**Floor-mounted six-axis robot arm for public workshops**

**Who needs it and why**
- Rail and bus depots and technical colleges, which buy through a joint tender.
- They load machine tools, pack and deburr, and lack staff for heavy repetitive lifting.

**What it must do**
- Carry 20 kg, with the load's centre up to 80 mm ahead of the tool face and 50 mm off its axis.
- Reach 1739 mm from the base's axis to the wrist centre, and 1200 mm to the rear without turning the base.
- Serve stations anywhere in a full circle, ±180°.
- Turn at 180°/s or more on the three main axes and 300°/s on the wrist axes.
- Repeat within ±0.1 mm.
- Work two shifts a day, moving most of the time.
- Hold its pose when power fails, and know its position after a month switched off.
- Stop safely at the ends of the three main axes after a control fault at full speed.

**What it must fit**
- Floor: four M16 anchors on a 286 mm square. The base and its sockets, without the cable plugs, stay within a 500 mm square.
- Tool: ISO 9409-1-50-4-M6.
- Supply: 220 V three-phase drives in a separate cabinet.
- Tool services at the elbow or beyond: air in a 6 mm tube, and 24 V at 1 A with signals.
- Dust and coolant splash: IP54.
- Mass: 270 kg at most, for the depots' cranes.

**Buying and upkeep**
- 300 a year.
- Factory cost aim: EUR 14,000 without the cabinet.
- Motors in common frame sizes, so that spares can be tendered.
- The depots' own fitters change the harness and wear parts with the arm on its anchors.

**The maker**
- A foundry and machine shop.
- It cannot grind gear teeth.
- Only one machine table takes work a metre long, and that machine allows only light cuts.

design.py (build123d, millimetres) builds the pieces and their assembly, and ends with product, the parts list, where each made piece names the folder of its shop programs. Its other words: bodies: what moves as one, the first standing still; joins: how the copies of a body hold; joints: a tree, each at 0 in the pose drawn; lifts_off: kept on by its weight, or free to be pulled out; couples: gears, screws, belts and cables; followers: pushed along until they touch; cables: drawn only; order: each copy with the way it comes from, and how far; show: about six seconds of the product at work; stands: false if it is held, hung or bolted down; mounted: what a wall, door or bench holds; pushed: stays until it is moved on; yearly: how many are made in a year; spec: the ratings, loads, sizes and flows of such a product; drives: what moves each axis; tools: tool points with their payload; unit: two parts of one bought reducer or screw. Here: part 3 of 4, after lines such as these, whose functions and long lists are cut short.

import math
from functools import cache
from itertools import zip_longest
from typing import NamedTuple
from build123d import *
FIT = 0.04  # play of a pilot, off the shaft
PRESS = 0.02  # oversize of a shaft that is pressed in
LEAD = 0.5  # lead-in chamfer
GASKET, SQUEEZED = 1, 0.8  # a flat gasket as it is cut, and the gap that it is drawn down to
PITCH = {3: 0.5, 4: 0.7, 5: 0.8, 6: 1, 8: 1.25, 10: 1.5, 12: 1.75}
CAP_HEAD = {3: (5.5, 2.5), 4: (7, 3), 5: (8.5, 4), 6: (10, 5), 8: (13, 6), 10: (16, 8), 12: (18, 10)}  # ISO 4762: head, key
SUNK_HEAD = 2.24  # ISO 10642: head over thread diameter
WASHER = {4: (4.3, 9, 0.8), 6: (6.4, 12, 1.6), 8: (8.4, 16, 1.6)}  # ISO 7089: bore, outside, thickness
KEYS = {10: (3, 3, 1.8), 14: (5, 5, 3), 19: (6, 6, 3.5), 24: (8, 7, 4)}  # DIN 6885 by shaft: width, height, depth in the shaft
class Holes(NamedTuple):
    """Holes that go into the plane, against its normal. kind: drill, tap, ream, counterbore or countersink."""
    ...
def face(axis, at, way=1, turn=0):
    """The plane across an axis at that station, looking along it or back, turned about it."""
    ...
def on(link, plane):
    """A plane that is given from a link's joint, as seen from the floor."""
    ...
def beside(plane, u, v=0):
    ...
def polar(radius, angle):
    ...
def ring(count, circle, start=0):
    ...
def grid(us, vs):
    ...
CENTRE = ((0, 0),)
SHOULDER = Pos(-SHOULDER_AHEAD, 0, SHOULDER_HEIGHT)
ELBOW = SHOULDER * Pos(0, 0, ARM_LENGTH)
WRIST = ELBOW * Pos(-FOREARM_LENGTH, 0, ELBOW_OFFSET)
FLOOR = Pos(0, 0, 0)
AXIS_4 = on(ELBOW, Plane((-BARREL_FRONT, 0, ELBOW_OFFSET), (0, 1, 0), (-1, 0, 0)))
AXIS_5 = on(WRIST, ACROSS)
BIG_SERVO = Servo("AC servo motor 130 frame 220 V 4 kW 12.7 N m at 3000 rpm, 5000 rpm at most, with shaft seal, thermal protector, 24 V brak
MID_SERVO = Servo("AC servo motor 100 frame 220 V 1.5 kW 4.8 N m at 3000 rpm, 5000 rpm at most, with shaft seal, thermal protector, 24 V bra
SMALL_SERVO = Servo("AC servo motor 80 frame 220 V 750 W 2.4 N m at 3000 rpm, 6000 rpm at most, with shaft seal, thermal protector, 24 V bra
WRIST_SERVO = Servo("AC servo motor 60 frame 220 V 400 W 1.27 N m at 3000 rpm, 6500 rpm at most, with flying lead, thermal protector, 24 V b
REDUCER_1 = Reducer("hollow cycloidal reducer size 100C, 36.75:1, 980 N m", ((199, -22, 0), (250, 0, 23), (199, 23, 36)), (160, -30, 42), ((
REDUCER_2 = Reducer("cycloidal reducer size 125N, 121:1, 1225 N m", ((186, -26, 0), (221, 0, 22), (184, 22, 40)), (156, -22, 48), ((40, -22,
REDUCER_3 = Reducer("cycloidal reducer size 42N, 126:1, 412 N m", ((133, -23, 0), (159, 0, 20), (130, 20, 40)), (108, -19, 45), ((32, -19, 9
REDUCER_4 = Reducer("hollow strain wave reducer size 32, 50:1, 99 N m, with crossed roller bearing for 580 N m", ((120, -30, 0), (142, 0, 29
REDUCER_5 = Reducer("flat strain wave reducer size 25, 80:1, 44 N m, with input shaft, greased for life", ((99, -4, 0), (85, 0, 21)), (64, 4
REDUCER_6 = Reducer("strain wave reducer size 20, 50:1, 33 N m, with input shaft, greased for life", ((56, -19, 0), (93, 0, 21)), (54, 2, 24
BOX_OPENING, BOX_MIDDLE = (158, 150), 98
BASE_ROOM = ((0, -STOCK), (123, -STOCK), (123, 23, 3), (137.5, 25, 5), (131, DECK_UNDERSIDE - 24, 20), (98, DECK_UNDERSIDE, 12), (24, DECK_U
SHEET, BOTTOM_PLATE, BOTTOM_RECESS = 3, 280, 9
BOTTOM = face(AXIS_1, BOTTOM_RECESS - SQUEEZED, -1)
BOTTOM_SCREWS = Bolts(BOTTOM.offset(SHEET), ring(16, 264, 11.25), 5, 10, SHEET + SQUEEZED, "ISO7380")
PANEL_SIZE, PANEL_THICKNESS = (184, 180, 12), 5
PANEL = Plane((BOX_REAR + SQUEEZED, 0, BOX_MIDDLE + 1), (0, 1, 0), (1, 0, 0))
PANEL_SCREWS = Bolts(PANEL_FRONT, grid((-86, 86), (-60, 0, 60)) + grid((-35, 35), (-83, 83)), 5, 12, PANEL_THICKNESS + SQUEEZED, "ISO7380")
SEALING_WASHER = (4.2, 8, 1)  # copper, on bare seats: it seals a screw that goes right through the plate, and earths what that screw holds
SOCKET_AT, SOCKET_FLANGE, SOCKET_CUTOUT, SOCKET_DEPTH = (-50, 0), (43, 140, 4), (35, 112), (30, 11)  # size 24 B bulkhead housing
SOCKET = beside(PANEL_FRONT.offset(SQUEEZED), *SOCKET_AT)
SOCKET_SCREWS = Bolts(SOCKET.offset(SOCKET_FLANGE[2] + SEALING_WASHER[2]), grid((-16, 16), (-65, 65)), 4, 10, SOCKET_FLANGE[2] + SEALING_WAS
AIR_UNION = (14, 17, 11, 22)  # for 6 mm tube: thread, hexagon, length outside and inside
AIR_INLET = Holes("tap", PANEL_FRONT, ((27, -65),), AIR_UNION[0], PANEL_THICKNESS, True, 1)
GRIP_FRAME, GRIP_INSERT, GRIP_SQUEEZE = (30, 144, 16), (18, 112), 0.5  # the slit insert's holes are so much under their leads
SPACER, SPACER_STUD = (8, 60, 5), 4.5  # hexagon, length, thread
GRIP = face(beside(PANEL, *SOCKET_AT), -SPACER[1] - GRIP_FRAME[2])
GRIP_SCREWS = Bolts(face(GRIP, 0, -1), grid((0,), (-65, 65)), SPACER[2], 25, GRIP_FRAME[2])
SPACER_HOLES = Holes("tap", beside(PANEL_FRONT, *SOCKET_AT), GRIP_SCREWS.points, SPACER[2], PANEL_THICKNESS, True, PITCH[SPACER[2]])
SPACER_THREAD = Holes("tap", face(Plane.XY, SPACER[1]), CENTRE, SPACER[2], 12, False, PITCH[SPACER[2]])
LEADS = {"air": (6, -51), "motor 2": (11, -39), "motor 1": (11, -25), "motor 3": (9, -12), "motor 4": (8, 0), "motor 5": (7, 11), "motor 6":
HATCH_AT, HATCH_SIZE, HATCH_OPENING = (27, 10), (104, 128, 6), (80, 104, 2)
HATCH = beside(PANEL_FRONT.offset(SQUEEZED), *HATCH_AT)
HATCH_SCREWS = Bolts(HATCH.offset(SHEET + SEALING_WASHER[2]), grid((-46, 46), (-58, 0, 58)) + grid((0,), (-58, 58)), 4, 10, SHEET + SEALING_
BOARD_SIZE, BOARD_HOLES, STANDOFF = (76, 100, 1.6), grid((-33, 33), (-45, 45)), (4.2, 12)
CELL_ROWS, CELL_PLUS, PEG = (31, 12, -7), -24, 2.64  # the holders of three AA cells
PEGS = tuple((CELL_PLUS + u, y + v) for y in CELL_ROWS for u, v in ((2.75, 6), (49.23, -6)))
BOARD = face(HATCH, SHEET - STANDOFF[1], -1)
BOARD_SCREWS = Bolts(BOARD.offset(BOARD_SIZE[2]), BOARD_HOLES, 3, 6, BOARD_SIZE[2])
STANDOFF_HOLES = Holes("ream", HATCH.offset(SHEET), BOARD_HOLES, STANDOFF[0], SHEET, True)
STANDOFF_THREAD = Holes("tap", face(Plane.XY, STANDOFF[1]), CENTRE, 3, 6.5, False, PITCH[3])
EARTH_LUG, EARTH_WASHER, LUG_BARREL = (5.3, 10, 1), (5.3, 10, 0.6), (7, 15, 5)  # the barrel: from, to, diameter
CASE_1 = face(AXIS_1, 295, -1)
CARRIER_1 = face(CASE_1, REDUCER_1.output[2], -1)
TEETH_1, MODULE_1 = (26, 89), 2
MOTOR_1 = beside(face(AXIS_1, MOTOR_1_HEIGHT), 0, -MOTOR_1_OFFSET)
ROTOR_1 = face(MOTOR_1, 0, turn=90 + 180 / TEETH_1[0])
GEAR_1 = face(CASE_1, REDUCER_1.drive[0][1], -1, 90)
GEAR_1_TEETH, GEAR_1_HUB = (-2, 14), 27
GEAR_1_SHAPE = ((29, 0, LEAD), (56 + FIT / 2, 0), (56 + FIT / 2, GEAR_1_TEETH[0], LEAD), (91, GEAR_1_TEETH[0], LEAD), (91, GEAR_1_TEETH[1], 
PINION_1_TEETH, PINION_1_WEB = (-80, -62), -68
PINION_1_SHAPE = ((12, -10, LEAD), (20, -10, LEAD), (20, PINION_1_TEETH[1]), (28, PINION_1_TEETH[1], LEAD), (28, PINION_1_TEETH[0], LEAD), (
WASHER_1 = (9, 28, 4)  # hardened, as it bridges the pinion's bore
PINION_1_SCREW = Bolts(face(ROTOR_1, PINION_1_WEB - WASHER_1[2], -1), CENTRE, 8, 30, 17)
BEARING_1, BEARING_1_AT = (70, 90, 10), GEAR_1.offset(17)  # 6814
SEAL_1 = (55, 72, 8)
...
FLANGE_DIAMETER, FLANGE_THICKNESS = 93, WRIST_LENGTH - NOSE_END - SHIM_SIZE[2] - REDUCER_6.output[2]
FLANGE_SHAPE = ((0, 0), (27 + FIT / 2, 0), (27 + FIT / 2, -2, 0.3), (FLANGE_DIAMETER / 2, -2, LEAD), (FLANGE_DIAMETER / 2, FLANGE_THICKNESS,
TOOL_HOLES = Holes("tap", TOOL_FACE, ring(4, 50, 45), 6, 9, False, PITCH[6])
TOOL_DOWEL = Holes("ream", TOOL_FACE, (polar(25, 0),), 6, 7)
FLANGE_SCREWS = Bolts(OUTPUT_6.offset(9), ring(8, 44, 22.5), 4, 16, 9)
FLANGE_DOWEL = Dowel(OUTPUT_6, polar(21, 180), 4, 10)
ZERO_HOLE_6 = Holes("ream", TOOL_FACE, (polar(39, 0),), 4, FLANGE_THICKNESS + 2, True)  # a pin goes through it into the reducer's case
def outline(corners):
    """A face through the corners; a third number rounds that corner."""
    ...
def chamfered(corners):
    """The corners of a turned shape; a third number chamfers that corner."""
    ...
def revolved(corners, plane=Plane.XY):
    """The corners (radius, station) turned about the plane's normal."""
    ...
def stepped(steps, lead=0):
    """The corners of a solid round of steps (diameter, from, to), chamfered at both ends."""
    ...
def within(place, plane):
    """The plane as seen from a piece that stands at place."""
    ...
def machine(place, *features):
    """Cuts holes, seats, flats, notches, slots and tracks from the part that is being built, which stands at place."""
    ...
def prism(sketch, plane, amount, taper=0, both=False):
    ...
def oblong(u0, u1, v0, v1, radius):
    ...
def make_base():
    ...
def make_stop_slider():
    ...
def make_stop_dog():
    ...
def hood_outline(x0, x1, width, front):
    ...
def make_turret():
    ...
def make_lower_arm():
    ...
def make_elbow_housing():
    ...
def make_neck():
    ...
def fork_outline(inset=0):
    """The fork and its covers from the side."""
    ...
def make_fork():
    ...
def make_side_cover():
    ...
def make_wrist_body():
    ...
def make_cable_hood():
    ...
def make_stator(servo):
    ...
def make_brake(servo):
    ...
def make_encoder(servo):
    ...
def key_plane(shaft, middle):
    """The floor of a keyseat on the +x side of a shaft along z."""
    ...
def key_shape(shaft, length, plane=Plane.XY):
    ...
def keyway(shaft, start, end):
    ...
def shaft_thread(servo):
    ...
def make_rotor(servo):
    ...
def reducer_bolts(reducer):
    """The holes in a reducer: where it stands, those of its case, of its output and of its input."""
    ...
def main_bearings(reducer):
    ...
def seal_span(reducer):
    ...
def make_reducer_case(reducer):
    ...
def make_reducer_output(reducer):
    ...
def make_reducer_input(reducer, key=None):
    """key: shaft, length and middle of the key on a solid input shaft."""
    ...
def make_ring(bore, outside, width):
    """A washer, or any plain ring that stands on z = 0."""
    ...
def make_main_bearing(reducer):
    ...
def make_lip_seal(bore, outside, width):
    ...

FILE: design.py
def make_bearing_ring(size, outer, balls=True):
    """The inner ring carries the row of balls, which runs in the outer ring's groove."""
    bore, outside, width = size
    play = 0.05 if outer else 0
    with BuildPart() as inner:
        add(revolved(stepped(((bore + (outside - bore) * 0.32 + play, 0, width),))))
        if balls:
            add(revolved(stepped(((bore + (outside - bore) * 0.7 + play, (width - play) / 4, (3 * width + play) / 4),))))
    with BuildPart() as part:
        add(make_ring(bore, outside, width))
        add(inner.part, mode=Mode.SUBTRACT if outer else Mode.INTERSECT)
    return part.part


# ---------------------------------------------------------------- gears, shafts and turned pieces


def flank(teeth, module, backlash):
    """One flank of a 20 degree involute tooth from root to tip: radius, and angle from the tooth's middle."""
    pitch, pressure = teeth * module / 2, math.radians(20)
    base, root, tip = pitch * math.cos(pressure), pitch - 1.25 * module, pitch + module
    involute = lambda r: math.tan(math.acos(min(base / r, 1))) - math.acos(min(base / r, 1))
    half = (math.pi * module / 2 - backlash) / (2 * pitch) + involute(pitch)
    return [(r, math.degrees(half - involute(r))) for r in (root + (tip - root) * k / 5 for k in range(6))]


BACKLASH = 0.08  # the spur gears' flanks stay as hobbed and hardened, for want of a gear grinder


def tooth_gaps(teeth, module, start, end):
    """What the hob takes from a blank; a tooth stands on +x."""
    side, step = flank(teeth, module, BACKLASH), 360 / teeth
    with BuildPart() as part:
        with BuildSketch(face(Plane.XY, start)):
            Circle(side[-1][0] + 1)
            with BuildLine():
                for k in range(teeth):
                    rising, falling = [[polar(r, k * step + way * a) for r, a in side] for way in (-1, 1)]
                    Spline(*rising)
                    Polyline(rising[-1], polar(side[-1][0] + 0.3, k * step), falling[-1])
                    Spline(*falling)
                    Line(falling[0], polar(side[0][0], (k + 1) * step - side[0][1]))
            make_face(mode=Mode.SUBTRACT)
        extrude(amount=end - start)
    return part.part


def make_turned(shape):
    return revolved(chamfered(shape))


def make_centre_gear_1():
    with BuildPart() as part:
        add(make_turned(GEAR_1_SHAPE))
        add(tooth_gaps(TEETH_1[1], MODULE_1, *GEAR_1_TEETH), mode=Mode.SUBTRACT)
        machine(GEAR_1, GEAR_1_SCREWS.clear, GEAR_1_SCREWS.sunk(7))
    return part.part


def make_pinion_1():
    with BuildPart() as part:
        add(make_turned(PINION_1_SHAPE))
        add(tooth_gaps(TEETH_1[0], MODULE_1, *PINION_1_TEETH), mode=Mode.SUBTRACT)
        add(keyway(BIG_SERVO.shaft[0], PINION_1_TEETH[0], 0), mode=Mode.SUBTRACT)
    return part.part


def make_centre_gear_4():
    with BuildPart() as part:
        add(make_turned(GEAR_4_SHAPE))
        add(tooth_gaps(TEETH_4[1], MODULE_4, *GEAR_4_TEETH), mode=Mode.SUBTRACT)
        machine(GEAR_4, GEAR_4_SCREWS.clear, GEAR_4_SCREWS.sunk(5))
    return part.part


def make_pinion_4():
    with BuildPart() as part:
        add(make_turned(PINION_4_SHAPE))
        add(tooth_gaps(TEETH_4[0], MODULE_4, *PINION_4_TEETH), mode=Mode.SUBTRACT)
        add(keyway(SMALL_SERVO.shaft[0], PINION_4_TEETH[0], 0), mode=Mode.SUBTRACT)
    return part.part


def make_cable_tube_1():
    with BuildPart() as part:
        add(make_turned(TUBE_1_SHAPE))
        machine(CARRIER_1, TUBE_1_SCREWS.clear)
    return part.part


def make_cable_tube_4():
    return make_turned(TUBE_4_SHAPE)


def make_pulley():
    width, depth = PULLEY_GROOVE
    with BuildPart() as part:
        add(make_turned(PULLEY_SHAPE))
        with BuildSketch(face(Plane.XY, PULLEY_WIDTH)), PolarLocations(PULLEY_RADIUS, PULLEY_TEETH):
            SlotOverall(2 * depth, width)
        extrude(amount=-BELT_WIDTH - 1, mode=Mode.SUBTRACT)
        add(keyway(WRIST_SERVO.shaft[0], 0, PULLEY_WIDTH), mode=Mode.SUBTRACT)
    return part.part


def make_pulley_flange():
    with BuildPart() as part:
        add(make_turned(KEEPER_SHAPE))
        machine(PULLEYS[1].offset(PULLEY_WIDTH), KEEPER_SCREWS[1].countersunk)
    return part.part


def make_pulley_cap():
    with BuildPart() as part:
        add(make_turned(PULLEY_CAP_SHAPE))
        machine(PULLEYS[0].offset(PULLEY_WIDTH), KEEPER_SCREWS[0].countersunk)
    return part.part


def make_belt(centres):
    # Only the belt's back is drawn, not its teeth
    with BuildPart() as part:
        with BuildSketch(), Locations((centres / 2, 0)):
            SlotCenterToCenter(centres, 2 * (PULLEY_RADIUS + BELT_BACK))
            SlotCenterToCenter(centres, 2 * PULLEY_RADIUS, mode=Mode.SUBTRACT)
        extrude(amount=BELT_WIDTH)
    return part.part


def make_trunnion():
    with BuildPart() as part:
        add(make_turned(TRUNNION_SHAPE))
        machine(TRUNNION, TRUNNION_SCREWS.clear)
    return part.part


def make_bearing_cap():
    with BuildPart() as part:
        add(make_turned(CAP_SHAPE))
        machine(CHEEKS[1], CHEEK_SCREWS[1].clear)
    return part.part


SHAFT_KEYS = ((MITRE_BORE, *MITRE_KEY), (WRIST_SERVO.shaft[0], DRIVEN_KEY[0], CHEEK_OUTER + DRIVEN_KEY[1]))


def make_bevel_shaft():
    with BuildPart() as part:
        add(make_turned(SHAFT_SHAPE))
        for shaft, length, middle in SHAFT_KEYS:
            add(key_shape(shaft, length, key_plane(shaft, middle)), mode=Mode.SUBTRACT)
        machine(AXIS_5, MITRE_SCREWS[0].tapped, KEEPER_SCREWS[3].tapped)
    return part.part


def make_mitre_gear(hand):
    """A stock spiral mitre gear with its apex at the origin; across the back cone its teeth are a spur gear's. hand: 1 or -1."""
    pitch = MITRE_TEETH * MITRE_MODULE / 2
    cone = pitch * math.sqrt(2)
    toe = 1 - MITRE_FACE / cone
    on_cone = lambda height, share: ((pitch + height / math.sqrt(2)) * share, (pitch - height / math.sqrt(2)) * share)
    side = flank(MITRE_TEETH * math.sqrt(2), MITRE_MODULE, BACKLASH)
    side = [(r - cone, a) for r, a in side]

    def gap(share):
        half = [(h, 180 / MITRE_TEETH - a * math.sqrt(2)) for h, a in side]
        half.append((half[-1][0] + 0.5, half[-1][1]))
        spots = [(h, -a) for h, a in half[::-1]] + half
        turn = lambda h, a: Vector(on_cone(h, share)[0], on_cone(h, share)[0] * math.tan(math.radians(a)), on_cone(h, share)[1])
        twist = hand * math.degrees(math.tan(math.radians(MITRE_SPIRAL)) * math.sqrt(2) * math.log(2 * share / (1 + toe)))
        return Rot(Z=twist) * Wire.make_polygon([turn(h, a) for h, a in spots])

    with BuildPart() as part:
        root, tip = -1.5 * MITRE_MODULE, MITRE_MODULE
        add(revolved(((MITRE_BORE / 2, MITRE_FRONT), (9, MITRE_FRONT), on_cone(root, toe), on_cone(tip, toe), on_cone(tip, 1), on_cone(root, 1), (13, 21), (13, MITRE_BACK - 1), (9, MITRE_BACK - 1), (9, MITRE_BACK), (MITRE_BORE / 2, MITRE_BACK))))
        cutter = Solid.make_loft([gap(toe - 0.05), gap((1 + toe) / 2), gap(1.05)])
        add([Rot(Z=(k + 0.5) * 360 / MITRE_TEETH) * cutter for k in range(MITRE_TEETH)], mode=Mode.SUBTRACT)
        add(keyway(MITRE_BORE, MITRE_FRONT - 3, MITRE_BACK), mode=Mode.SUBTRACT)
    return part.part


def make_tool_flange():
    with BuildPart() as part:
        add(make_turned(FLANGE_SHAPE))
        machine(OUTPUT_6, FLANGE_SCREWS.clear, FLANGE_SCREWS.sunk(FLANGE_THICKNESS - FLANGE_SCREWS.grip), TOOL_HOLES, TOOL_DOWEL)
        machine(OUTPUT_6, FLANGE_DOWEL.hole(1), ZERO_HOLE_6)
    return part.part


# ---------------------------------------------------------------- flat pieces


def bottom_blank(opening=0):
    with BuildSketch() as sketch:
        Circle(BOTTOM_PLATE / 2)
        if opening:
            Circle(opening, mode=Mode.SUBTRACT)
        with Locations(*BOTTOM_SCREWS.points):
            Circle(BOTTOM_SCREWS.clear.d / 2, mode=Mode.SUBTRACT)
    return sketch.sketch


def make_bottom_plate():
    with BuildPart() as part:
        extrude(bottom_blank(), SHEET)
    return part.part


def make_bottom_gasket():
    with BuildPart() as part:
        extrude(bottom_blank(BASE_ROOM[1][0]), GASKET)
    return part.part


def panel_blank():
    with BuildSketch() as sketch:
        RectangleRounded(*PANEL_SIZE)
        with Locations(SOCKET_AT):
            RectangleRounded(*SOCKET_CUTOUT, 2, mode=Mode.SUBTRACT)
        with Locations(HATCH_AT):
            RectangleRounded(*HATCH_OPENING, mode=Mode.SUBTRACT)
        with Locations(*PANEL_SCREWS.points):
            Circle(PANEL_SCREWS.clear.d / 2, mode=Mode.SUBTRACT)
    return sketch.sketch


PANEL_DRILLED = (SOCKET_SCREWS.tapped_through(PANEL_THICKNESS), HATCH_SCREWS.tapped_through(PANEL_THICKNESS), AIR_INLET, SPACER_HOLES, EARTH_SCREWS[5].tapped_through(PANEL_THICKNESS))


def make_connector_plate():
    with BuildPart() as part:
        extrude(panel_blank(), PANEL_THICKNESS)
        machine(PANEL, *PANEL_DRILLED)
    return part.part


def pierced(shape, bolts, opening=None):
    """A flat blank with the holes of these screws, and with an opening if it is a gasket."""
    with BuildSketch() as sketch:
        add(shape)
        if opening:
            add(opening, mode=Mode.SUBTRACT)
        with Locations(*bolts.points):
            Circle(bolts.clear.d / 2, mode=Mode.SUBTRACT)
    return sketch.sketch


def centred(width, height, radius):
    return oblong(-width / 2, width / 2, -height / 2, height / 2, radius)


def make_gasket(blank):
    with BuildPart() as part:
        extrude(blank, GASKET)
    return part.part


def connector_gasket_blank():
    return pierced(centred(*PANEL_SIZE), PANEL_SCREWS, centred(*BOX_OPENING, 14))


def hatch_gasket_blank():
    return pierced(centred(*HATCH_SIZE), HATCH_SCREWS, centred(*HATCH_OPENING))


def hood_gasket_blank():
    bore = TURRET_ROOM[-2][0]
    return pierced(hood_outline(*HOOD_FLANGE[:3], HOOD_PAD[3] - 2), HOOD_SCREWS, oblong(-bore, HOOD_BOX[1] - HOOD_WALL - 4, -bore, bore, 10))


def hood_lid_gasket_blank():
    return pierced(centred(*HOOD_LID_SIZE), HOOD_LID_SCREWS, centred(*HOOD_OPENING))


def elbow_gasket_blank():
    return pierced(centred(*LID_SIZE), LID_SCREWS, centred(LID_SIZE[0] - 24, LID_SIZE[1] - 24, LID_SIZE[2]))


def cover_gasket_blank():
    return pierced(fork_outline(), COVER_SCREWS[0], fork_outline(FORK_RIM))


def make_connector_gasket():
    return make_gasket(connector_gasket_blank())


def make_hatch_gasket():
    return make_gasket(hatch_gasket_blank())


def make_hood_gasket():
    return make_gasket(hood_gasket_blank())


def make_hood_lid_gasket():
    return make_gasket(hood_lid_gasket_blank())


def make_elbow_gasket():
    return make_gasket(elbow_gasket_blank())


def make_cover_gasket():
    return make_gasket(cover_gasket_blank())


def make_socket_gasket():
    return make_gasket(pierced(centred(*SOCKET_FLANGE[:2], 4), SOCKET_SCREWS, centred(*SOCKET_CUTOUT, 2)))


def hatch_blank():
    return pierced(centred(*HATCH_SIZE), HATCH_SCREWS)

def make_battery_hatch():
    with BuildPart() as part:
        extrude(hatch_blank(), SHEET)
        machine(HATCH, STANDOFF_HOLES)
    return part.part


def make_battery_board():
    # The bare board; its cells, holders, diodes, fuse and plug are not drawn here
    with BuildPart() as part:
        with BuildSketch():
            Rectangle(*BOARD_SIZE[:2])
            with Locations(*BOARD_HOLES):
                Circle(1.6, mode=Mode.SUBTRACT)
            with Locations(*PEGS):
                Circle(PEG / 2, mode=Mode.SUBTRACT)
        extrude(amount=BOARD_SIZE[2])
    return part.part


def lid_blank():
    with BuildSketch() as sketch:
        RectangleRounded(*LID_SIZE)
    return sketch.sketch


LID_DRILLED = (LID_SCREWS.clear, AIR_OUTLET, TOOL_OUTLET, Holes("tap", LID_CONDUIT, CENTRE, CONDUIT_GLAND[0], LID_THICKNESS, True, GLAND_PITCH))


def make_elbow_cover():
    with BuildPart() as part:
        extrude(lid_blank(), LID_THICKNESS)
        machine(LID, *LID_DRILLED)
    return part.part


HOOD_LID_DRILLED = (HOOD_LID_SCREWS.clear, Holes("tap", HOOD_GLANDS[0], CENTRE, CABLE_GLAND[0], LID_THICKNESS, True, GLAND_PITCH))


def make_hood_lid():
    with BuildPart() as part:
        extrude(centred(*HOOD_LID_SIZE), LID_THICKNESS, dir=(0, 0, 1))
        machine(HOOD_LID, *HOOD_LID_DRILLED)
    return part.part


def motor_plate_blank():
    width, height, _, corner = PLATE_SIZE
    with BuildSketch() as sketch:
        RectangleRounded(width, height, corner)
        Circle(WRIST_SERVO.pilot[0] / 2 + 0.1, mode=Mode.SUBTRACT)
        with Locations(*PLATE_SCREWS[0].points):
            SlotCenterToCenter(PLATE_SLOT, PLATE_SCREWS[0].clear.d, mode=Mode.SUBTRACT)
    return sketch.sketch


PLATE_DRILLED = WRIST_MOTOR_SCREWS[0].tapped_through(PLATE_SIZE[2])


def make_motor_plate():
    with BuildPart() as part:
        extrude(motor_plate_blank(), PLATE_SIZE[2])
        machine(MOTOR_PLATES[0], PLATE_DRILLED)
    return part.part


def shim_blank():
    across, flats, _ = SHIM_SIZE
    with BuildSketch() as sketch:
        Circle(across / 2)
        Rectangle(2 * across, flats, mode=Mode.INTERSECT)
        fillet(sketch.vertices().filter_by(lambda v: abs(v.Y) > 1), 5)
        Circle(REDUCER_6.case[0][0] / 2 + 0.2, mode=Mode.SUBTRACT)
        with Locations(*CASE_6_SCREWS.points):
            Circle(CASE_6_SCREWS.clear.d / 2, mode=Mode.SUBTRACT)
    return sketch.sketch


def make_nose_shim():
    with BuildPart() as part:
        extrude(shim_blank(), SHIM_SIZE[2])
    return part.part


# ---------------------------------------------------------------- small bought parts


def hexagon(across, start, end):
    return prism(outline(ring(6, across / math.cos(math.radians(30)))), face(Plane.XY, start), end - start)


@cache
def make_screw(norm, d, length):
    head, key = CAP_HEAD[d]
    shank = [(0, -length), (d / 2, -length, min(0.12 * d, 0.6))]
    if norm == "ISO4762":
        corners, top = [(d / 2, 0), (head / 2, 0), (head / 2, d, d / 10), (0, d)], d
    elif norm == "ISO7380":
        corners, top, key = [(d / 2, 0), (0.95 * d, 0), (0.95 * d, 0.08 * d), (0.86 * d, 0.22 * d), (0.38 * d, 0.55 * d), (0, 0.55 * d)], 0.55 * d, 0.6 * d
    else:
        corners, top, key = [(d / 2, (1 - SUNK_HEAD) * d / 2), (SUNK_HEAD * d / 2, 0), (0, 0)], 0, 0.63 * d
    with BuildPart() as part:
        add(revolved(chamfered(shank + corners)))
        add(hexagon(key, top - (0.55 if norm == "ISO4762" else 0.4) * d, top), mode=Mode.SUBTRACT)
    return part.part


def screws(*sets):
    return [place * make_screw(bolts.norm, bolts.d, bolts.length) for bolts in sets for place in bolts.places]


def make_dowel(dowel):
    return revolved(stepped(((dowel.d, 0, dowel.length),), dowel.d / 10))


def make_o_ring(servo):
    with BuildPart() as part:
        Torus((servo.pilot[0] + O_RING[0]) / 2, O_RING[0] / 2)
    return part.part


def make_grease_plug():
    with BuildPart() as part:
        add(revolved(stepped(((10, -8, 0),), LEAD)))
        add(hexagon(5, -4, 0), mode=Mode.SUBTRACT)
    return part.part


def make_sealing_plug():
    head, height, shank, hollow = PLUG_SIZE
    grip = DRIVER_HOLE / 2 + 0.5
    return revolved(chamfered(((0, 0), (hollow / 2, 0), (hollow / 2, -shank), (grip, -shank, 1), (grip, 0), (head / 2, 0), (head / 2, height, LEAD), (0, height))))


def make_entry_plate():
    flange, wall, shank = ENTRY_PLATE
    grip = FORK_BORE / 2 + 0.7
    with BuildPart() as part:
        add(revolved(chamfered(((0, 0), (grip - wall, 0), (grip - wall, -shank), (grip, -shank, 1.5), (grip, 0), (flange / 2, 0), (flange / 2, wall, LEAD), (0, wall)))))
        with BuildSketch(), Locations(*grid(WRIST_CABLES_AT, (0,))):
            Circle(WRIST_CABLE / 2)
        extrude(amount=wall, mode=Mode.SUBTRACT)
    return part.part


def make_earth_lug():
    start, end, barrel = LUG_BARREL
    with BuildPart() as part:
        add(prism(oblong(-end, -EARTH_LUG[0] / 2 - 1, -barrel / 2, barrel / 2, 0), Plane.XY, EARTH_LUG[2]))
        add(make_ring(*EARTH_LUG))
        with BuildSketch(Plane.YZ.offset(-end)), Locations((0, barrel / 2 + 0.2)):
            Circle(barrel / 2)
        extrude(amount=end - start)
    return part.part


def make_buffer(size):
    d, length, stud, reach = size
    return revolved(((0, -reach), (stud / 2, -reach, 0.5), (stud / 2, 0), (d / 2, 0), (d / 2, length, d / 10), (0, length)))


def make_gland(gland):
    thread, bore, across, height, mouth = gland
    with BuildPart() as part:
        add(revolved(stepped(((thread, -GLAND_THREAD, 0), (across - 2, 0, height)), 1)))
        add(hexagon(across, 0, height / 4))
        add(hexagon(across, height / 2, height - 3))
        add(revolved(stepped(((bore, -GLAND_THREAD, height / 3), (mouth, height / 3, height)))), mode=Mode.SUBTRACT)
    return part.part


def make_conduit_elbow():
    thread, bore, across, _, mouth = CONDUIT_GLAND
    spout = Plane((-CONDUIT_BEND, 0, CONDUIT_BEND), (0, 1, 0), (-1, 0, 0))
    with BuildPart() as part:
        with BuildSketch():
            Circle(thread / 2 + 1)
            Circle(bore / 2, mode=Mode.SUBTRACT)
        revolve(axis=Axis((-CONDUIT_BEND, 0, 0), (0, -1, 0)), revolution_arc=90)
        add(revolved(chamfered(((bore / 2, -GLAND_THREAD), (thread / 2, -GLAND_THREAD, 1), (thread / 2, 0), (bore / 2, 0)))))
        add(hexagon(across, 0, 4) - revolved(stepped(((thread - 2, 0, 4),))))
        add(revolved(chamfered(((bore / 2, 0), (across / 2, 0, 1), (across / 2, CONDUIT_SPOUT, 1), (mouth / 2, CONDUIT_SPOUT), (mouth / 2, 4), (bore / 2, 4))), spout))
    return part.part


def make_air_fitting():
    thread, across, outside, inside = AIR_UNION
    with BuildPart() as part:
        add(revolved(stepped(((thread - 2, -inside, -inside / 2), (thread, -inside / 2, 0), (thread - 2, 0, outside)), LEAD)))
        add(hexagon(across, 0, 4))
        add(revolved(stepped(((6.2, -inside, outside),))), mode=Mode.SUBTRACT)
    return part.part


def make_conduit_clamp():
    length, width, height = CLAMP
    with BuildPart() as part:
        add(prism(oblong(-length / 2, length / 2, -width / 2, width / 2, 4), Plane.XY, height))
        with BuildSketch(Plane.XZ), Locations((0, height / 2)):
            Circle(CONDUIT / 2 + 0.2)
        extrude(amount=width, both=True, mode=Mode.SUBTRACT)
        machine(CLAMPS[0], CLAMP_SCREWS[0].clear)
    return part.part


def make_tube_bush(bore):
    wall, shank, head = BUSH
    inner, grip = bore / 2 - wall, bore / 2 + PRESS
    return revolved(((inner, -shank), (grip, -shank, 1), (grip, 0), (bore / 2 + wall, 0), (bore / 2 + wall, head), (inner, head, 1.8 * wall)))


def make_harness_grip():
    with BuildPart() as part:
        with BuildSketch():
            RectangleRounded(*GRIP_FRAME[:2], 6)
            Rectangle(*GRIP_INSERT, mode=Mode.SUBTRACT)
        extrude(amount=GRIP_FRAME[2])
        machine(GRIP, GRIP_SCREWS.clear)
    return part.part


def make_grip_insert():
    with BuildPart() as part:
        with BuildSketch():
            Rectangle(*GRIP_INSERT)
            for d, place in LEADS.values():
                with Locations((0, place)):
                    Circle((d - GRIP_SQUEEZE) / 2, mode=Mode.SUBTRACT)
        extrude(amount=GRIP_FRAME[2])
    return part.part


def make_spacer():
    across, length, thread = SPACER
    with BuildPart() as part:
        add(hexagon(across, 0, length))
        add(revolved(stepped(((thread, -SPACER_STUD, 1),), LEAD)))
        machine(FLOOR, SPACER_THREAD)
    return part.part


def make_wrist_connector():
    # Plug and socket are drawn mated, as one
    (d, length, height), (foot, reach) = WRIST_CONNECTOR, CONNECTOR_FOOT
    with BuildPart() as part:
        add(revolved(stepped(((d - 3, -length / 2, -14), (d, -14, 8), (d - 2, 8, 10), (d, 10, 20), (d - 3, 20, length / 2)), 1), Plane((0, 0, height), (0, 1, 0), (1, 0, 0))))
        add(prism(centred(2 * foot, 2 * foot - 2, 1), Plane.XY, height - 4))
        add(revolved(stepped(((foot + 4 * PRESS, -reach, 1),), LEAD)))
    return part.part


def make_tool_socket():
    thread, across, body, outside, inside = TOOL_SOCKET
    with BuildPart() as part:
        add(revolved(stepped(((thread, -inside, 0), (body, 0, outside)), LEAD)))
        add(hexagon(across, 0, 4))
        with BuildSketch(face(Plane.XY, outside)):
            Circle(6)
            Circle(4, mode=Mode.SUBTRACT)
            with Locations(polar(4, 45)):
                Circle(0.9)  # the keyway
        extrude(amount=-8, mode=Mode.SUBTRACT)
    return part.part


def make_standoff():
    with BuildPart() as part:
        add(revolved(stepped(((STANDOFF[0] + 4 * PRESS, 0, SHEET), (STANDOFF[0] - FIT, SHEET, STANDOFF[1])))))
        machine(FLOOR, STANDOFF_THREAD)
    return part.part


def make_base_socket():
    width, length, thickness = SOCKET_FLANGE
    inside, outside = SOCKET_DEPTH
    with BuildPart() as part:
        with BuildSketch():
            RectangleRounded(width, length, 4)
        extrude(amount=thickness)
        with BuildSketch(face(Plane.XY, -inside)):
            RectangleRounded(SOCKET_CUTOUT[0] - 1, SOCKET_CUTOUT[1] - 1, 3)
        extrude(amount=inside + outside)
        with BuildSketch(face(Plane.XY, outside)) as mouth:
            Rectangle(SOCKET_CUTOUT[0] - 6, SOCKET_CUTOUT[1] - 6)
            chamfer(mouth.vertices().group_by(Axis.Y)[-1], 5)  # the key
        extrude(amount=-outside - 5, mode=Mode.SUBTRACT)
        with BuildSketch(face(Plane.XY, -5)), GridLocations(7, 8, 3, 12):
            Circle(1.25)
        extrude(amount=10)
        machine(SOCKET, SOCKET_SCREWS.clear)
    return part.part


# ---------------------------------------------------------------- assembly

MOTORS = {1: (BIG_SERVO, MOTOR_1, ROTOR_1), 2: (BIG_SERVO, MOTOR_2, face(CASE_2, MOTOR_2_FACE - CASE_2_FACE, -1)), 3: (MID_SERVO, MOTOR_3, MOTOR_3), 4: (SMALL_SERVO, MOTOR_4, ROTOR_4), 5: (WRIST_SERVO, WRIST_MOTORS[0], WRIST_MOTORS[0]), 6: (WRIST_SERVO, WRIST_MOTORS[1], WRIST_MOTORS[1])}
REDUCERS = dict(enumerate((REDUCER_1, REDUCER_2, REDUCER_3, REDUCER_4, REDUCER_5, REDUCER_6), 1))
CASES = {n: reducer_bolts(reducer)[0] for n, reducer in REDUCERS.items()}
INPUT_5_KEY = (WRIST_SERVO.shaft[0], DRIVEN_KEY[0], -DRIVEN_KEY[1])
INPUT_6_KEY = (MITRE_BORE, MITRE_KEY[0], MITRE_KEY[1] - NOSE_END - SHIM_SIZE[2])
DOWELS = {"Carrier dowel": (CARRIER_1_DOWEL, CARRIER_2_DOWEL), "Elbow dowel": (CARRIER_3_DOWEL,), "Forearm dowel": (NECK_DOWEL, FORK_DOWEL), "Wrist dowel": (WRIST_DOWEL, FLANGE_DOWEL)}
GREASE_PLUGS = [beside(holes.plane, *holes.points[0]) for holes in (GREASE_1, GREASE_2, GREASE_3, GREASE_4, *HUB_OUTLETS, DRAIN_1, DRAIN_4, *WRIST_GREASE)]
AIR_FITTINGS = [beside(holes.plane, *holes.points[0]) for holes in (AIR_INLET, AIR_OUTLET)]
SPACERS = [face(beside(SPACER_HOLES.plane, *p), -PANEL_THICKNESS, -1) for p in SPACER_HOLES.points]
BUSHES = {1: [face(CARRIER_1, TUBE_1_TAIL, -1), CARRIER_1.offset(TUBE_1_LENGTH)], 4: [face(TUBE_4, 0, -1), TUBE_4.offset(TUBE_4_LENGTH)]}
BELTS = [cheek.offset(PULLEY_SEAT + PULLEY_WIDTH - BELT_WIDTH - 0.5) for cheek in CHEEKS]


def at(piece, *planes):
    return [plane.location * piece for plane in planes]


def motor_part(make, *numbers):
    """That part of these motors, which are of one size."""
    return at(make(MOTORS[numbers[0]][0]), *[MOTORS[n][2 if make is make_rotor else 1] for n in numbers])


def keys(shaft, length, *seats):
    """Each seat: the shaft's place, and the key's middle along it."""
    return at(key_shape(shaft, length), *[on(place.location, key_plane(shaft, middle)) for place, middle in seats])


def motor_keys(*numbers):
    servo = MOTORS[numbers[0]][0]
    return keys(servo.shaft[0], servo.key[0], *[(MOTORS[n][2], -servo.key[1]) for n in numbers])


def o_rings(*numbers):
    return at(make_o_ring(MOTORS[numbers[0]][0]), *[MOTORS[n][1].offset(-O_RING[1] / 2) for n in numbers])


def bearings_of(n):
    return at(make_main_bearing(REDUCERS[n]), *[CASES[n].offset(start) for start, _ in main_bearings(REDUCERS[n])])


def seal_of(n):
    reducer = REDUCERS[n]
    return at(make_lip_seal(reducer.output[0], reducer.bearing[0], reducer.seal), CASES[n].offset(seal_span(reducer)[0]))


def under(cover):
    """The place of a cover's gasket, drawn into both faces by what it is squeezed."""
    return cover.offset(-(GASKET + SQUEEZED) / 2).location


def washers(size, *sets):
    return at(make_ring(*size), *[beside(bolts.plane.offset(-size[2]), *p) for bolts in sets for p in bolts.points])


if __name__ == "__main__":
    assembly = Compound(children=[
        FLOOR * make_base(),  # Base-1
        under(BOTTOM) * make_bottom_gasket(),  # Bottom gasket-1
        BOTTOM.location * make_bottom_plate(),  # Bottom plate-1
        *screws(BOTTOM_SCREWS),  # Bottom screw
        under(PANEL) * make_connector_gasket(),  # Connector gasket-1
        PANEL.location * make_connector_plate(),  # Connector plate-1
        *screws(PANEL_SCREWS),  # Connector plate screw
        under(SOCKET) * make_socket_gasket(),  # Socket gasket-1
        SOCKET.location * make_base_socket(),  # Base socket-1
        *screws(SOCKET_SCREWS),  # Socket screw
        *at(make_spacer(), *SPACERS),  # Grip spacer
        GRIP.location * make_harness_grip(),  # Harness grip-1
        GRIP.location * make_grip_insert(),  # Grip insert-1
        *screws(GRIP_SCREWS),  # Grip screw
        under(HATCH) * make_hatch_gasket(),  # Hatch gasket-1
        HATCH.location * make_battery_hatch(),  # Battery hatch-1
        *screws(HATCH_SCREWS),  # Hatch screw
        *washers(SEALING_WASHER, SOCKET_SCREWS, HATCH_SCREWS),  # Sealing washer
        *at(make_ring(*EARTH_WASHER), *EARTHS),  # Earth lock washer
        *at(make_earth_lug(), *[seat.offset(EARTH_WASHER[2]) for seat in EARTHS]),  # Earth lug
        *screws(*EARTH_SCREWS),  # Earth screw
        *at(make_standoff(), *[face(beside(STANDOFF_HOLES.plane, *p), 0, -1) for p in BOARD_HOLES]),  # Standoff
        BOARD.location * make_battery_board(),  # Battery board-1
        *screws(BOARD_SCREWS),  # Board screw
        *at(make_air_fitting(), *AIR_FITTINGS),  # Air fitting
        CARRIER_1.location * make_cable_tube_1(),  # Cable tube 1-1
        *screws(TUBE_1_SCREWS),  # Tube screw
        *at(make_tube_bush(TUBE_1_BORE), *BUSHES[1]),  # Tube 1 bush
        SLIDER.location * make_stop_slider(),  # Stop slider-1
        DOG.location * make_stop_dog(),  # Stop dog-1
        *screws(DOG_SCREWS),  # Dog screw
        CASE_1.location * make_reducer_case(REDUCER_1),  # Reducer 1 case-1
        CASE_1.location * make_reducer_output(REDUCER_1),  # Reducer 1 output-1
        CASE_1.location * make_reducer_input(REDUCER_1),  # Reducer 1 input-1
        *bearings_of(1),  # Reducer 1 main bearing
        *seal_of(1),  # Reducer 1 seal
        *screws(CARRIER_1_SCREWS),  # Carrier 1 screw
        *screws(CASE_1_SCREWS),  # Case 1 screw
        GEAR_1.location * make_centre_gear_1(),  # Centre gear 1-1
        *screws(GEAR_1_SCREWS),  # Gear 1 screw
        BEARING_1_AT.location * make_bearing_ring(BEARING_1, False),  # Gear 1 bearing inner-1
        BEARING_1_AT.location * make_bearing_ring(BEARING_1, True),  # Gear 1 bearing outer-1
        SEAL_1_AT.location * make_lip_seal(*SEAL_1),  # Tube 1 seal-1
        FLOOR * make_turret(),  # Turret-1
        *motor_part(make_stator, 1, 2),  # Servo 130 stator
        *motor_part(make_rotor, 1, 2),  # Servo 130 rotor
        *motor_part(make_brake, 1, 2),  # Servo 130 brake
        *motor_part(make_encoder, 1, 2),  # Servo 130 encoder
        *motor_keys(1, 2),  # Servo 130 key
        *o_rings(1, 2),  # Servo 130 O-ring
        *screws(MOTOR_1_SCREWS),  # Motor 1 screw
        *screws(MOTOR_2_SCREWS),  # Motor 2 screw
        ROTOR_1.location * make_pinion_1(),  # Pinion 1-1
        *washers(WASHER_1, PINION_1_SCREW),  # Pinion 1 washer
        *screws(PINION_1_SCREW),  # Pinion 1 screw
        under(HOOD) * make_hood_gasket(),  # Hood gasket-1
        HOOD.location * make_cable_hood(),  # Cable hood-1
        *screws(HOOD_SCREWS),  # Hood screw
        under(HOOD_LID) * make_hood_lid_gasket(),  # Hood lid gasket-1
        HOOD_LID.location * make_hood_lid(),  # Hood lid-1
        *screws(HOOD_LID_SCREWS),  # Hood lid screw
        HOOD_CONDUIT.location * make_gland(CONDUIT_GLAND),  # Conduit gland-1
        *at(make_gland(CABLE_GLAND), *HOOD_GLANDS, *ELBOW_GLANDS),  # Cable gland
        *at(make_grease_plug(), *GREASE_PLUGS),  # Grease plug
        *at(make_buffer(BUFFER), *BUFFER_2_SEATS),  # Buffer
        *at(make_buffer(ELBOW_BUFFER), *BUFFER_3_SEATS),  # Elbow buffer
        CASE_2.location * make_reducer_case(REDUCER_2),  # Reducer 2 case-1
        CASE_2.location * make_reducer_output(REDUCER_2),  # Reducer 2 output-1
        CASE_2.location * make_reducer_input(REDUCER_2),  # Reducer 2 input-1
        *bearings_of(2),  # Reducer 2 main bearing
        *seal_of(2),  # Reducer 2 seal
        *screws(CASE_2_SCREWS),  # Case 2 screw
        *screws(CARRIER_2_SCREWS),  # Carrier 2 screw
        *screws(INPUT_2_SCREW),  # Input 2 screw
        *[d.place * make_dowel(d) for d in DOWELS["Carrier dowel"]],  # Carrier dowel
        SHOULDER * make_lower_arm(),  # Lower arm-1
        *at(make_conduit_clamp(), *CLAMPS),  # Conduit clamp
        *screws(*CLAMP_SCREWS),  # Clamp screw
        CASE_3.location * make_reducer_case(REDUCER_3),  # Reducer 3 case-1
        CASE_3.location * make_reducer_output(REDUCER_3),  # Reducer 3 output-1
        CASE_3.location * make_reducer_input(REDUCER_3),  # Reducer 3 input-1
        *bearings_of(3),  # Reducer 3 main bearing
        *seal_of(3),  # Reducer 3 seal
        *screws(CASE_3_SCREWS),  # Case 3 screw
        *screws(CARRIER_3_SCREWS),  # Carrier 3 screw
        *screws(INPUT_3_SCREW),  # Input 3 screw
        *[d.place * make_dowel(d) for d in DOWELS["Elbow dowel"]],  # Elbow dowel
        ELBOW * make_elbow_housing(),  # Elbow housing-1
        under(LID) * make_elbow_gasket(),  # Elbow gasket-1
        LID.location * make_elbow_cover(),  # Elbow cover-1
        *screws(LID_SCREWS),  # Elbow cover screw
        LID_CONDUIT.location * make_conduit_elbow(),  # Conduit elbow-1
        beside(TOOL_OUTLET.plane, *TOOL_OUTLET.points[0]).location * make_tool_socket(),  # Tool socket-1
        *motor_part(make_stator, 3),  # Servo 100 stator
        *motor_part(make_rotor, 3),  # Servo 100 rotor
        *motor_part(make_brake, 3),  # Servo 100 brake
        *motor_part(make_encoder, 3),  # Servo 100 encoder
        *motor_keys(3),  # Servo 100 key
        *o_rings(3),  # Servo 100 O-ring
        *screws(MOTOR_3_SCREWS),  # Motor 3 screw
        *motor_part(make_stator, 4),  # Servo 80 stator
        *motor_part(make_rotor, 4),  # Servo 80 rotor
        *motor_part(make_brake, 4),  # Servo 80 brake
        *motor_part(make_encoder, 4),  # Servo 80 encoder
        *motor_keys(4),  # Servo 80 key
        *o_rings(4),  # Servo 80 O-ring
        *screws(MOTOR_4_SCREWS),  # Motor 4 screw
        ROTOR_4.location * make_pinion_4(),  # Pinion 4-1
        *washers(WASHER_4, PINION_4_SCREW),  # Pinion 4 washer
        *screws(PINION_4_SCREW),  # Pinion 4 screw
        GEAR_4.location * make_centre_gear_4(),  # Centre gear 4-1
        *screws(GEAR_4_SCREWS),  # Gear 4 screw

        *at(make_bearing_ring(BEARING_4, False), BEARING_4_AT, BEARING_5_AT),  # Bearing 6808 inner
        *at(make_bearing_ring(BEARING_4, True), BEARING_4_AT, BEARING_5_AT),  # Bearing 6808 outer
        SEAL_4_AT.location * make_lip_seal(*SEAL_4),  # Tube 4 seal-1
        CASE_4.location * make_reducer_case(REDUCER_4),  # Reducer 4 case-1
        CASE_4.location * make_reducer_output(REDUCER_4),  # Reducer 4 output-1
        CASE_4.location * make_reducer_input(REDUCER_4),  # Reducer 4 input-1
        *bearings_of(4),  # Reducer 4 main bearing
        *seal_of(4),  # Reducer 4 seal
        *screws(CASE_4_SCREWS),  # Case 4 screw
        AXIS_4.location * make_neck(),  # Neck-1
        TUBE_4.location * make_cable_tube_4(),  # Cable tube 4-1
        *at(make_tube_bush(TUBE_4_BORE), *BUSHES[4]),  # Tube 4 bush
        *washers(WASHER[6], NECK_SCREWS),  # Neck washer
        *screws(NECK_SCREWS),  # Neck screw
        *[d.place * make_dowel(d) for d in DOWELS["Forearm dowel"]],  # Forearm dowel
        WRIST * make_fork(),  # Fork-1
        FORK_FACE.offset(FORK_SPIGOT).location * make_entry_plate(),  # Cable grommet-1
        *washers(WASHER[8], FORK_SCREWS),  # Fork washer
        *screws(FORK_SCREWS),  # Fork screw
        *at(make_wrist_connector(), *CONNECTOR_SEATS),  # Wrist connector
        *at(make_sealing_plug(), *PLUGS),  # Sealing plug
        *[under(cover) * make_cover_gasket() for cover in COVERS],  # Cover gasket
        *at(make_side_cover(), *COVERS),  # Side cover
        *screws(*COVER_SCREWS),  # Cover screw
        *at(make_motor_plate(), *MOTOR_PLATES),  # Motor plate
        *washers(PLATE_WASHER, *PLATE_SCREWS),  # Motor plate washer
        *screws(*PLATE_SCREWS),  # Motor plate screw
        *motor_part(make_stator, 5, 6),  # Servo 60 stator
        *motor_part(make_rotor, 5, 6),  # Servo 60 rotor
        *motor_part(make_brake, 5, 6),  # Servo 60 brake
        *motor_part(make_encoder, 5, 6),  # Servo 60 encoder
        *screws(*WRIST_MOTOR_SCREWS),  # Wrist motor screw
        *motor_keys(5, 6),  # Servo 60 key
        *keys(*INPUT_5_KEY[:2], (CASE_5, INPUT_5_KEY[2]), (AXIS_5, SHAFT_KEYS[1][2])),  # Pulley key
        *at(make_pulley(), *PULLEYS),  # Pulley
        *at(make_pulley_flange(), *[p.offset(PULLEY_WIDTH) for p in PULLEYS[1::2]]),  # Pulley flange
        *at(make_pulley_cap(), *[p.offset(PULLEY_WIDTH) for p in PULLEYS[::2]]),  # Pulley cap
        *screws(*KEEPER_SCREWS),  # Pulley screw
        BELTS[0].location * make_belt(BELT_CENTRES[0]),  # Belt 5-1
        BELTS[1].location * make_belt(BELT_CENTRES[1]),  # Belt 6-1
        CASE_5.location * make_reducer_case(REDUCER_5),  # Reducer 5 case-1
        CASE_5.location * make_reducer_output(REDUCER_5),  # Reducer 5 output-1
        CASE_5.location * make_reducer_input(REDUCER_5, INPUT_5_KEY),  # Reducer 5 input-1
        *bearings_of(5),  # Reducer 5 main bearing
        *seal_of(5),  # Reducer 5 seal
        *screws(*CHEEK_SCREWS),  # Cheek screw
        WRIST * make_wrist_body(),  # Wrist body-1
        *washers(WASHER[4], WRIST_SCREWS),  # Wrist washer
        *screws(WRIST_SCREWS),  # Wrist screw
        *[d.place * make_dowel(d) for d in DOWELS["Wrist dowel"]],  # Wrist dowel
        TRUNNION.location * make_trunnion(),  # Trunnion-1
        *screws(TRUNNION_SCREWS),  # Trunnion screw
        CHEEKS[1].location * make_bearing_cap(),  # Bearing cap-1
        SEAL_5_AT.location * make_lip_seal(*SEAL_5),  # Trunnion seal-1
        AXIS_5.location * make_bevel_shaft(),  # Bevel shaft-1
        TRUNNION.offset(SEAL_6_FLOOR).location * make_lip_seal(*SEAL_6),  # Bevel shaft seal-1
        *at(make_bearing_ring(SHAFT_BEARING, False, balls=False), *[face(AXIS_5, y) for y in SHAFT_BEARINGS_AT]),  # Shaft bearing inner
        *at(make_bearing_ring(SHAFT_BEARING, True, balls=False), *[face(AXIS_5, y) for y in SHAFT_BEARINGS_AT]),  # Shaft bearing outer
        MITRES[0].location * make_mitre_gear(1),  # Mitre gear-1
        MITRES[1].location * make_mitre_gear(-1),  # Mitre wheel-1
        *keys(*SHAFT_KEYS[0][:2], (AXIS_5, MITRE_KEY[1]), (CASE_6, INPUT_6_KEY[2])),  # Mitre key
        *washers(MITRE_WASHER, *MITRE_SCREWS),  # Mitre washer
        *screws(*MITRE_SCREWS),  # Mitre screw
        SHIM.location * make_nose_shim(),  # Nose shim-1
        CASE_6.location * make_reducer_case(REDUCER_6),  # Reducer 6 case-1
        CASE_6.location * make_reducer_output(REDUCER_6),  # Reducer 6 output-1
        CASE_6.location * make_reducer_input(REDUCER_6, INPUT_6_KEY),  # Reducer 6 input-1
        *bearings_of(6),  # Reducer 6 main bearing
        *seal_of(6),  # Reducer 6 seal
        *screws(CASE_6_SCREWS),  # Case 6 screw
        OUTPUT_6.location * make_tool_flange(),  # Tool flange-1
        *screws(FLANGE_SCREWS),  # Flange screw
    ])


# ---------------------------------------------------------------- product

WHITE, BLACK, MOTOR_BLACK, NOSE_GREY = "white paint", "black paint", "#2b2b2b paint", "#b9b5b0 paint"
GEAR_STEEL, CAST_ALUMINIUM, BAR_ALUMINIUM = "case-hardening steel 16MnCr5", "aluminium A356", "aluminium 6061-T6"
MADE = {
    "Base": ("cast iron", BLACK), "Bottom plate": ("mild steel S235", BLACK), "Bottom gasket": ("rubber NBR", "black rubber"), "Battery hatch": ("mild steel S235", BLACK),
    "Hatch gasket": ("rubber NBR", "black rubber"), "Elbow gasket": ("rubber NBR", "black rubber"), "Cover gasket": ("rubber NBR", "white rubber"),
    "Connector plate": ("mild steel S235", BLACK), "Connector gasket": ("rubber NBR", "black rubber"), "Battery board": ("FR4", "green"),
    "Cable tube 1": ("steel C45", "blackened steel"), "Centre gear 1": (GEAR_STEEL, "steel"), "Pinion 1": (GEAR_STEEL, "steel"), "Turret": ("ductile iron", WHITE),
    "Hood gasket": ("rubber NBR", "black rubber"), "Cable hood": (CAST_ALUMINIUM, WHITE), "Lower arm": ("ductile iron", WHITE), "Elbow housing": (CAST_ALUMINIUM, WHITE), "Elbow cover": (BAR_ALUMINIUM, WHITE),
    "Centre gear 4": (GEAR_STEEL, "steel"), "Pinion 4": (GEAR_STEEL, "steel"), "Cable tube 4": ("steel C45", "blackened steel"), "Neck": (CAST_ALUMINIUM, WHITE),
    "Fork": (CAST_ALUMINIUM, WHITE), "Side cover": (BAR_ALUMINIUM, WHITE), "Motor plate": ("mild steel S235", "zinc steel"), "Pulley": (BAR_ALUMINIUM, "aluminium"),
    "Pulley flange": (BAR_ALUMINIUM, "aluminium"), "Pulley cap": (BAR_ALUMINIUM, "aluminium"), "Wrist body": (CAST_ALUMINIUM, WHITE), "Trunnion": ("steel C45", "blackened steel"), "Bearing cap": (BAR_ALUMINIUM, "aluminium"),
    "Bevel shaft": ("steel C45", "blackened steel"), "Nose shim": ("mild steel S235", NOSE_GREY), "Tool flange": ("steel C45", "nickel"),
    "Stop dog": ("steel C45", "blackened steel"), "Stop slider": (BAR_ALUMINIUM, "aluminium"), "Hood lid": (BAR_ALUMINIUM, WHITE), "Hood lid gasket": ("rubber NBR", "black rubber"),
}
# The joints' screws are class 12.9. Every screw and gland goes in with threadlocker, which also seals its thread, and the faces
# between reducers, castings and caps take liquid sealant; neither is drawn
# The screws of neck, fork, wrist and motor plates come with hard captive washers, which keep the pressure on the castings under 180 MPa;
# these are drawn apart
SCREWS = {
    "Connector plate screw": [PANEL_SCREWS], "Socket screw": [SOCKET_SCREWS], "Earth screw": EARTH_SCREWS, "Board screw": [BOARD_SCREWS], "Tube screw": [TUBE_1_SCREWS],
    "Carrier 1 screw": [CARRIER_1_SCREWS], "Case 1 screw": [CASE_1_SCREWS], "Gear 1 screw": [GEAR_1_SCREWS], "Motor 1 screw": [MOTOR_1_SCREWS], "Motor 2 screw": [MOTOR_2_SCREWS],
    "Pinion 1 screw": [PINION_1_SCREW], "Hood screw": [HOOD_SCREWS], "Hood lid screw": [HOOD_LID_SCREWS], "Case 2 screw": [CASE_2_SCREWS], "Carrier 2 screw": [CARRIER_2_SCREWS],
    "Clamp screw": CLAMP_SCREWS, "Case 3 screw": [CASE_3_SCREWS], "Carrier 3 screw": [CARRIER_3_SCREWS], "Elbow cover screw": [LID_SCREWS], "Motor 3 screw": [MOTOR_3_SCREWS],
    "Motor 4 screw": [MOTOR_4_SCREWS], "Pinion 4 screw": [PINION_4_SCREW], "Gear 4 screw": [GEAR_4_SCREWS], "Case 4 screw": [CASE_4_SCREWS], "Neck screw": [NECK_SCREWS],
    "Fork screw": [FORK_SCREWS], "Cover screw": COVER_SCREWS, "Motor plate screw": PLATE_SCREWS, "Wrist motor screw": WRIST_MOTOR_SCREWS, "Pulley screw": KEEPER_SCREWS,
    "Cheek screw": CHEEK_SCREWS, "Wrist screw": [WRIST_SCREWS], "Trunnion screw": [TRUNNION_SCREWS], "Mitre screw": MITRE_SCREWS, "Case 6 screw": [CASE_6_SCREWS], "Flange screw": [FLANGE_SCREWS],
    "Input 2 screw": [INPUT_2_SCREW], "Input 3 screw": [INPUT_3_SCREW], "Bottom screw": [BOTTOM_SCREWS], "Hatch screw": [HATCH_SCREWS], "Dog screw": [DOG_SCREWS], "Grip screw": [GRIP_SCREWS],
}
SERVO_COPIES = {1: ("Servo 130", 1), 2: ("Servo 130", 2), 3: ("Servo 100", 1), 4: ("Servo 80", 1), 5: ("Servo 60", 1), 6: ("Servo 60", 2)}


def each(piece, first=1, last=None):
    """The names of a piece's copies; all of them, for screws."""
    last = last or sum(len(bolts.points) for bolts in SCREWS[piece])
    return [f"{piece}-{k}" for k in range(first, last + 1)]


def motor(n, *parts):
    name, copy = SERVO_COPIES[n]
    return [f"{name} {part}-{copy}" for part in parts or ("stator", "rotor", "brake", "encoder")]


def motor_case(n):
    return motor(n, "stator", "brake", "encoder")


def reducer_case(n):
    # Both rings of a main bearing are one piece that goes with the case
    return [f"Reducer {n} case-1", f"Reducer {n} seal-1", *each(f"Reducer {n} main bearing", 1, len(main_bearings(REDUCERS[n])))]


def reducer(n):
    return [*reducer_case(n), f"Reducer {n} output-1", f"Reducer {n} input-1"]


def xyz(vector):
    return [round(v, 3) for v in vector]


def threads(place, *sets):
    """The tapped holes among these, as a bought piece at place lists them."""
    found = []
    for holes in (h for h in sets if h.kind == "tap"):
        plane = within(place, holes.plane)
        found += [{"male": False, "d": holes.d, "pitch": holes.pitch, "from": xyz(plane.from_local_coords(p)), "to": xyz(plane.from_local_coords((*p, -holes.depth)))} for p in holes.points]
    return found


def bought(name, material, finish, grams, thread=None):
    """thread: diameter, pitch and length of a male thread under z = 0."""
    piece = {"bought": name, "material": material, "finish": finish, "grams": grams}
    if thread:
        piece["threads"] = [{"male": True, "d": thread[0], "pitch": thread[1], "from": [0, 0, 0], "to": [0, 0, -thread[2]]}]
    return piece


def sizes(*numbers):
    return " x ".join(f"{n:g}" for n in numbers)


PIECES = {name: {"folder": name.lower().replace(" ", "_"), "material": material, "finish": finish} for name, (material, finish) in MADE.items()}
PIECES |= {name: {"bought": f"{sets[0].norm} M{sets[0].d}x{sets[0].length}", "finish": WHITE if name == "Cover screw" else "blackened steel"} for name, sets in SCREWS.items()}
PIECES |= {name: {"bought": f"ISO2338 {pins[0].d}x{pins[0].length}"} for name, pins in DOWELS.items()}
for n in 1, 3, 4, 5:
    servo, name = MOTORS[n][0], SERVO_COPIES[n][0]
    for part, grams in zip(("stator", "rotor", "brake", "encoder"), servo.grams):
        PIECES[f"{name} {part}"] = bought(servo.name, "steel", "steel" if part == "rotor" else MOTOR_BLACK, grams)
    PIECES[f"{name} rotor"]["threads"] = threads(FLOOR, shaft_thread(servo))
    PIECES[f"{name} key"] = bought(f"parallel key DIN 6885 A {sizes(*KEYS[servo.shaft[0]][:2], servo.key[0])}", "steel C45", "steel", round(servo.shaft[0] ** 2 * servo.key[0] / 1400))
    if n < 5:
        PIECES[f"{name} O-ring"] = {"bought": f"ORING {servo.pilot[0]}x{O_RING[0]}", "material": "rubber NBR"}
for n, unit in REDUCERS.items():
    place, _, output_holes, input_holes = reducer_bolts(unit)
    for part, grams in zip(("case", "output", "input", "main bearing", "seal"), unit.grams):
        PIECES[f"Reducer {n} {part}"] = bought(unit.name, "steel", "black rubber" if part == "seal" else NOSE_GREY if (n, part) == (6, "case") else "steel", grams)
    PIECES[f"Reducer {n} output"]["threads"] = threads(place, *output_holes)
    PIECES[f"Reducer {n} input"]["threads"] = threads(place, *input_holes)
GRIP_NAME = "split cable clamp frame with slit insert, for strain relief to EN 62444"
PIECES |= {
    "Gear 1 bearing inner": bought(f"ball bearing 6814, {sizes(*BEARING_1)}", "bearing steel 100Cr6", "steel", 45),
    "Gear 1 bearing outer": bought(f"ball bearing 6814, {sizes(*BEARING_1)}", "bearing steel 100Cr6", "steel", 90),
    "Bearing 6808 inner": bought(f"ball bearing 6808-2RS, {sizes(*BEARING_4)}", "bearing steel 100Cr6", "steel", 11),  # greased for life, as one lies beside a belt; its seals are not drawn
    "Bearing 6808 outer": bought(f"ball bearing 6808-2RS, {sizes(*BEARING_4)}", "bearing steel 100Cr6", "steel", 22),
    "Shaft bearing inner": {"bought": "BEARING 6902"},  # sealed on both sides; balls and seals are not drawn
    "Shaft bearing outer": {"bought": "BEARING 6902"},
    "Tube 1 seal": bought(f"shaft seal DIN 3760 {sizes(*SEAL_1)}", "rubber NBR", "black rubber", 20),
    "Tube 4 seal": bought(f"shaft seal DIN 3760 {sizes(*SEAL_4)}", "rubber NBR", "black rubber", 11),
    "Trunnion seal": bought(f"narrow shaft seal {sizes(*SEAL_5)}", "rubber NBR", "black rubber", 8),
    "Bevel shaft seal": bought(f"narrow shaft seal {sizes(*SEAL_6)}", "rubber FKM", "black rubber", 2),
    "Pinion 1 washer": bought(f"hardened washer {sizes(*WASHER_1)}, 40 to 45 HRC", "steel", "blackened steel", 17),
    "Pinion 4 washer": bought(f"hardened washer {sizes(*WASHER_4)}, 40 to 45 HRC", "steel", "blackened steel", 8),
    "Mitre washer": bought("washer DIN 7349 M4", "steel", "zinc steel", 1),
    "Motor plate washer": {"bought": "ISO7089 M4"},
    "Wrist washer": {"bought": "ISO7089 M4"},
    "Neck washer": {"bought": "ISO7089 M6"},
    "Fork washer": {"bought": "ISO7089 M8"},
    "Pulley key": bought(f"parallel key DIN 6885 A {sizes(*KEYS[INPUT_5_KEY[0]][:2], DRIVEN_KEY[0])}", "steel C45", "steel", 1),
    "Mitre key": bought(f"parallel key DIN 6885 A {sizes(*KEYS[MITRE_BORE][:2], MITRE_KEY[0])}", "steel C45", "steel", 0.7),
    **{name: bought(f"ground spiral mitre gear, {hand} hand, module {MITRE_MODULE}, {MITRE_TEETH} teeth, bore {MITRE_BORE} with keyway", GEAR_STEEL, "steel", 65) for name, hand in (("Mitre gear", "right"), ("Mitre wheel", "left"))},
    "Belt 5": bought(f"timing belt HTD {BELT_LENGTHS[0]}-5M-{BELT_WIDTH}", "rubber CR", "black rubber", 16),
    "Belt 6": bought(f"timing belt HTD {BELT_LENGTHS[1]}-5M-{BELT_WIDTH}", "rubber CR", "black rubber", 21),
    "Buffer": bought(f"urethane stop buffer {sizes(*BUFFER[:2])}, 90 Shore A, on a steel plate with M{BUFFER[2]} stud", "rubber", "light grey rubber", 90, (BUFFER[2], PITCH[BUFFER[2]], BUFFER[3])),
    "Elbow buffer": bought(f"nylon stop buffer {sizes(*ELBOW_BUFFER[:2])} with M{ELBOW_BUFFER[2]} stud", "PA6", "light grey plastic", 6, (ELBOW_BUFFER[2], PITCH[ELBOW_BUFFER[2]], ELBOW_BUFFER[3])),
    "Grease plug": bought("screw plug DIN 906 M10 x 1", "steel", WHITE, 4, (10, 1, 8)),
    "Conduit gland": bought("split conduit gland M32 x 1.5 for NW 29", "PA6", "black plastic", 40, (CONDUIT_GLAND[0], GLAND_PITCH, GLAND_THREAD)),
    "Conduit elbow": bought("split conduit gland M32 x 1.5 for NW 29, 90 degrees, with swivel nut", "PA6", "black plastic", 70, (CONDUIT_GLAND[0], GLAND_PITCH, GLAND_THREAD)),
    "Cable gland": bought("split cable gland M32 x 1.5 with slit insert for 8 to 11 mm", "PA6", "black plastic", 20, (CABLE_GLAND[0], GLAND_PITCH, GLAND_THREAD)),
    "Conduit clamp": bought("conduit clamp for NW 29", "PA6", "black plastic", 35),  # two halves with a rib that grips the corrugation, drawn as one
    "Air fitting": bought("push-in bulkhead union M14 x 1 for 6 mm tube", "brass C360", "nickel", 25, (AIR_UNION[0], 1, AIR_UNION[3] / 2)),
    "Base socket": bought("heavy-duty connector size 24 B, 500 V 40 A, a frame for twelve keyed clip-in modules 17 x 15", "aluminium A380", BLACK, 420),
    "Harness grip": bought(GRIP_NAME, "PA6-GF30", "black plastic", 50),
    "Grip insert": bought(GRIP_NAME, "rubber NBR", "black rubber", 30),
    "Grip spacer": bought(f"hexagon spacer M{SPACER[2]} x {SPACER[1]}, male and female", "steel", "zinc steel", 25, (SPACER[2], PITCH[SPACER[2]], SPACER_STUD)),
    "Tube 1 bush": bought(f"bell-mouth cable bush for a {TUBE_1_BORE} bore", "PA6", "black plastic", 5),
    "Tube 4 bush": bought(f"bell-mouth cable bush for a {TUBE_4_BORE} bore", "PA6", "black plastic", 3),
    "Wrist connector": bought("keyed in-line hybrid connector, 250 V 8 A with signal pairs, with push-in foot", "PA6", "black plastic", 18),
    "Tool socket": bought("M12 panel socket, A-coded, 12 poles, 30 V 1.5 A, M16 x 1.5", "brass C360", "nickel", 18, (TOOL_SOCKET[0], GLAND_PITCH, TOOL_SOCKET[4])),
    "Socket gasket": bought("flange gasket for a size 24 B bulkhead housing", "rubber NBR", "black rubber", 2),
    "Earth lug": bought("ring terminal M5", "copper", "tin", 2),
    "Earth lock washer": bought("serrated lock washer DIN 6798 A M5", "steel", "zinc steel", 0.3),
    "Sealing plug": bought(f"push-in sealing plug for a {DRIVER_HOLE} hole", "rubber EPDM", "white rubber", 2),
    "Cable grommet": bought(f"slit cable grommet for a {FORK_BORE} hole and two cables", "rubber EPDM", "black rubber", 28),
    "Sealing washer": bought("copper sealing ring DIN 7603 A 4 x 8", "copper", "copper", 0.3),
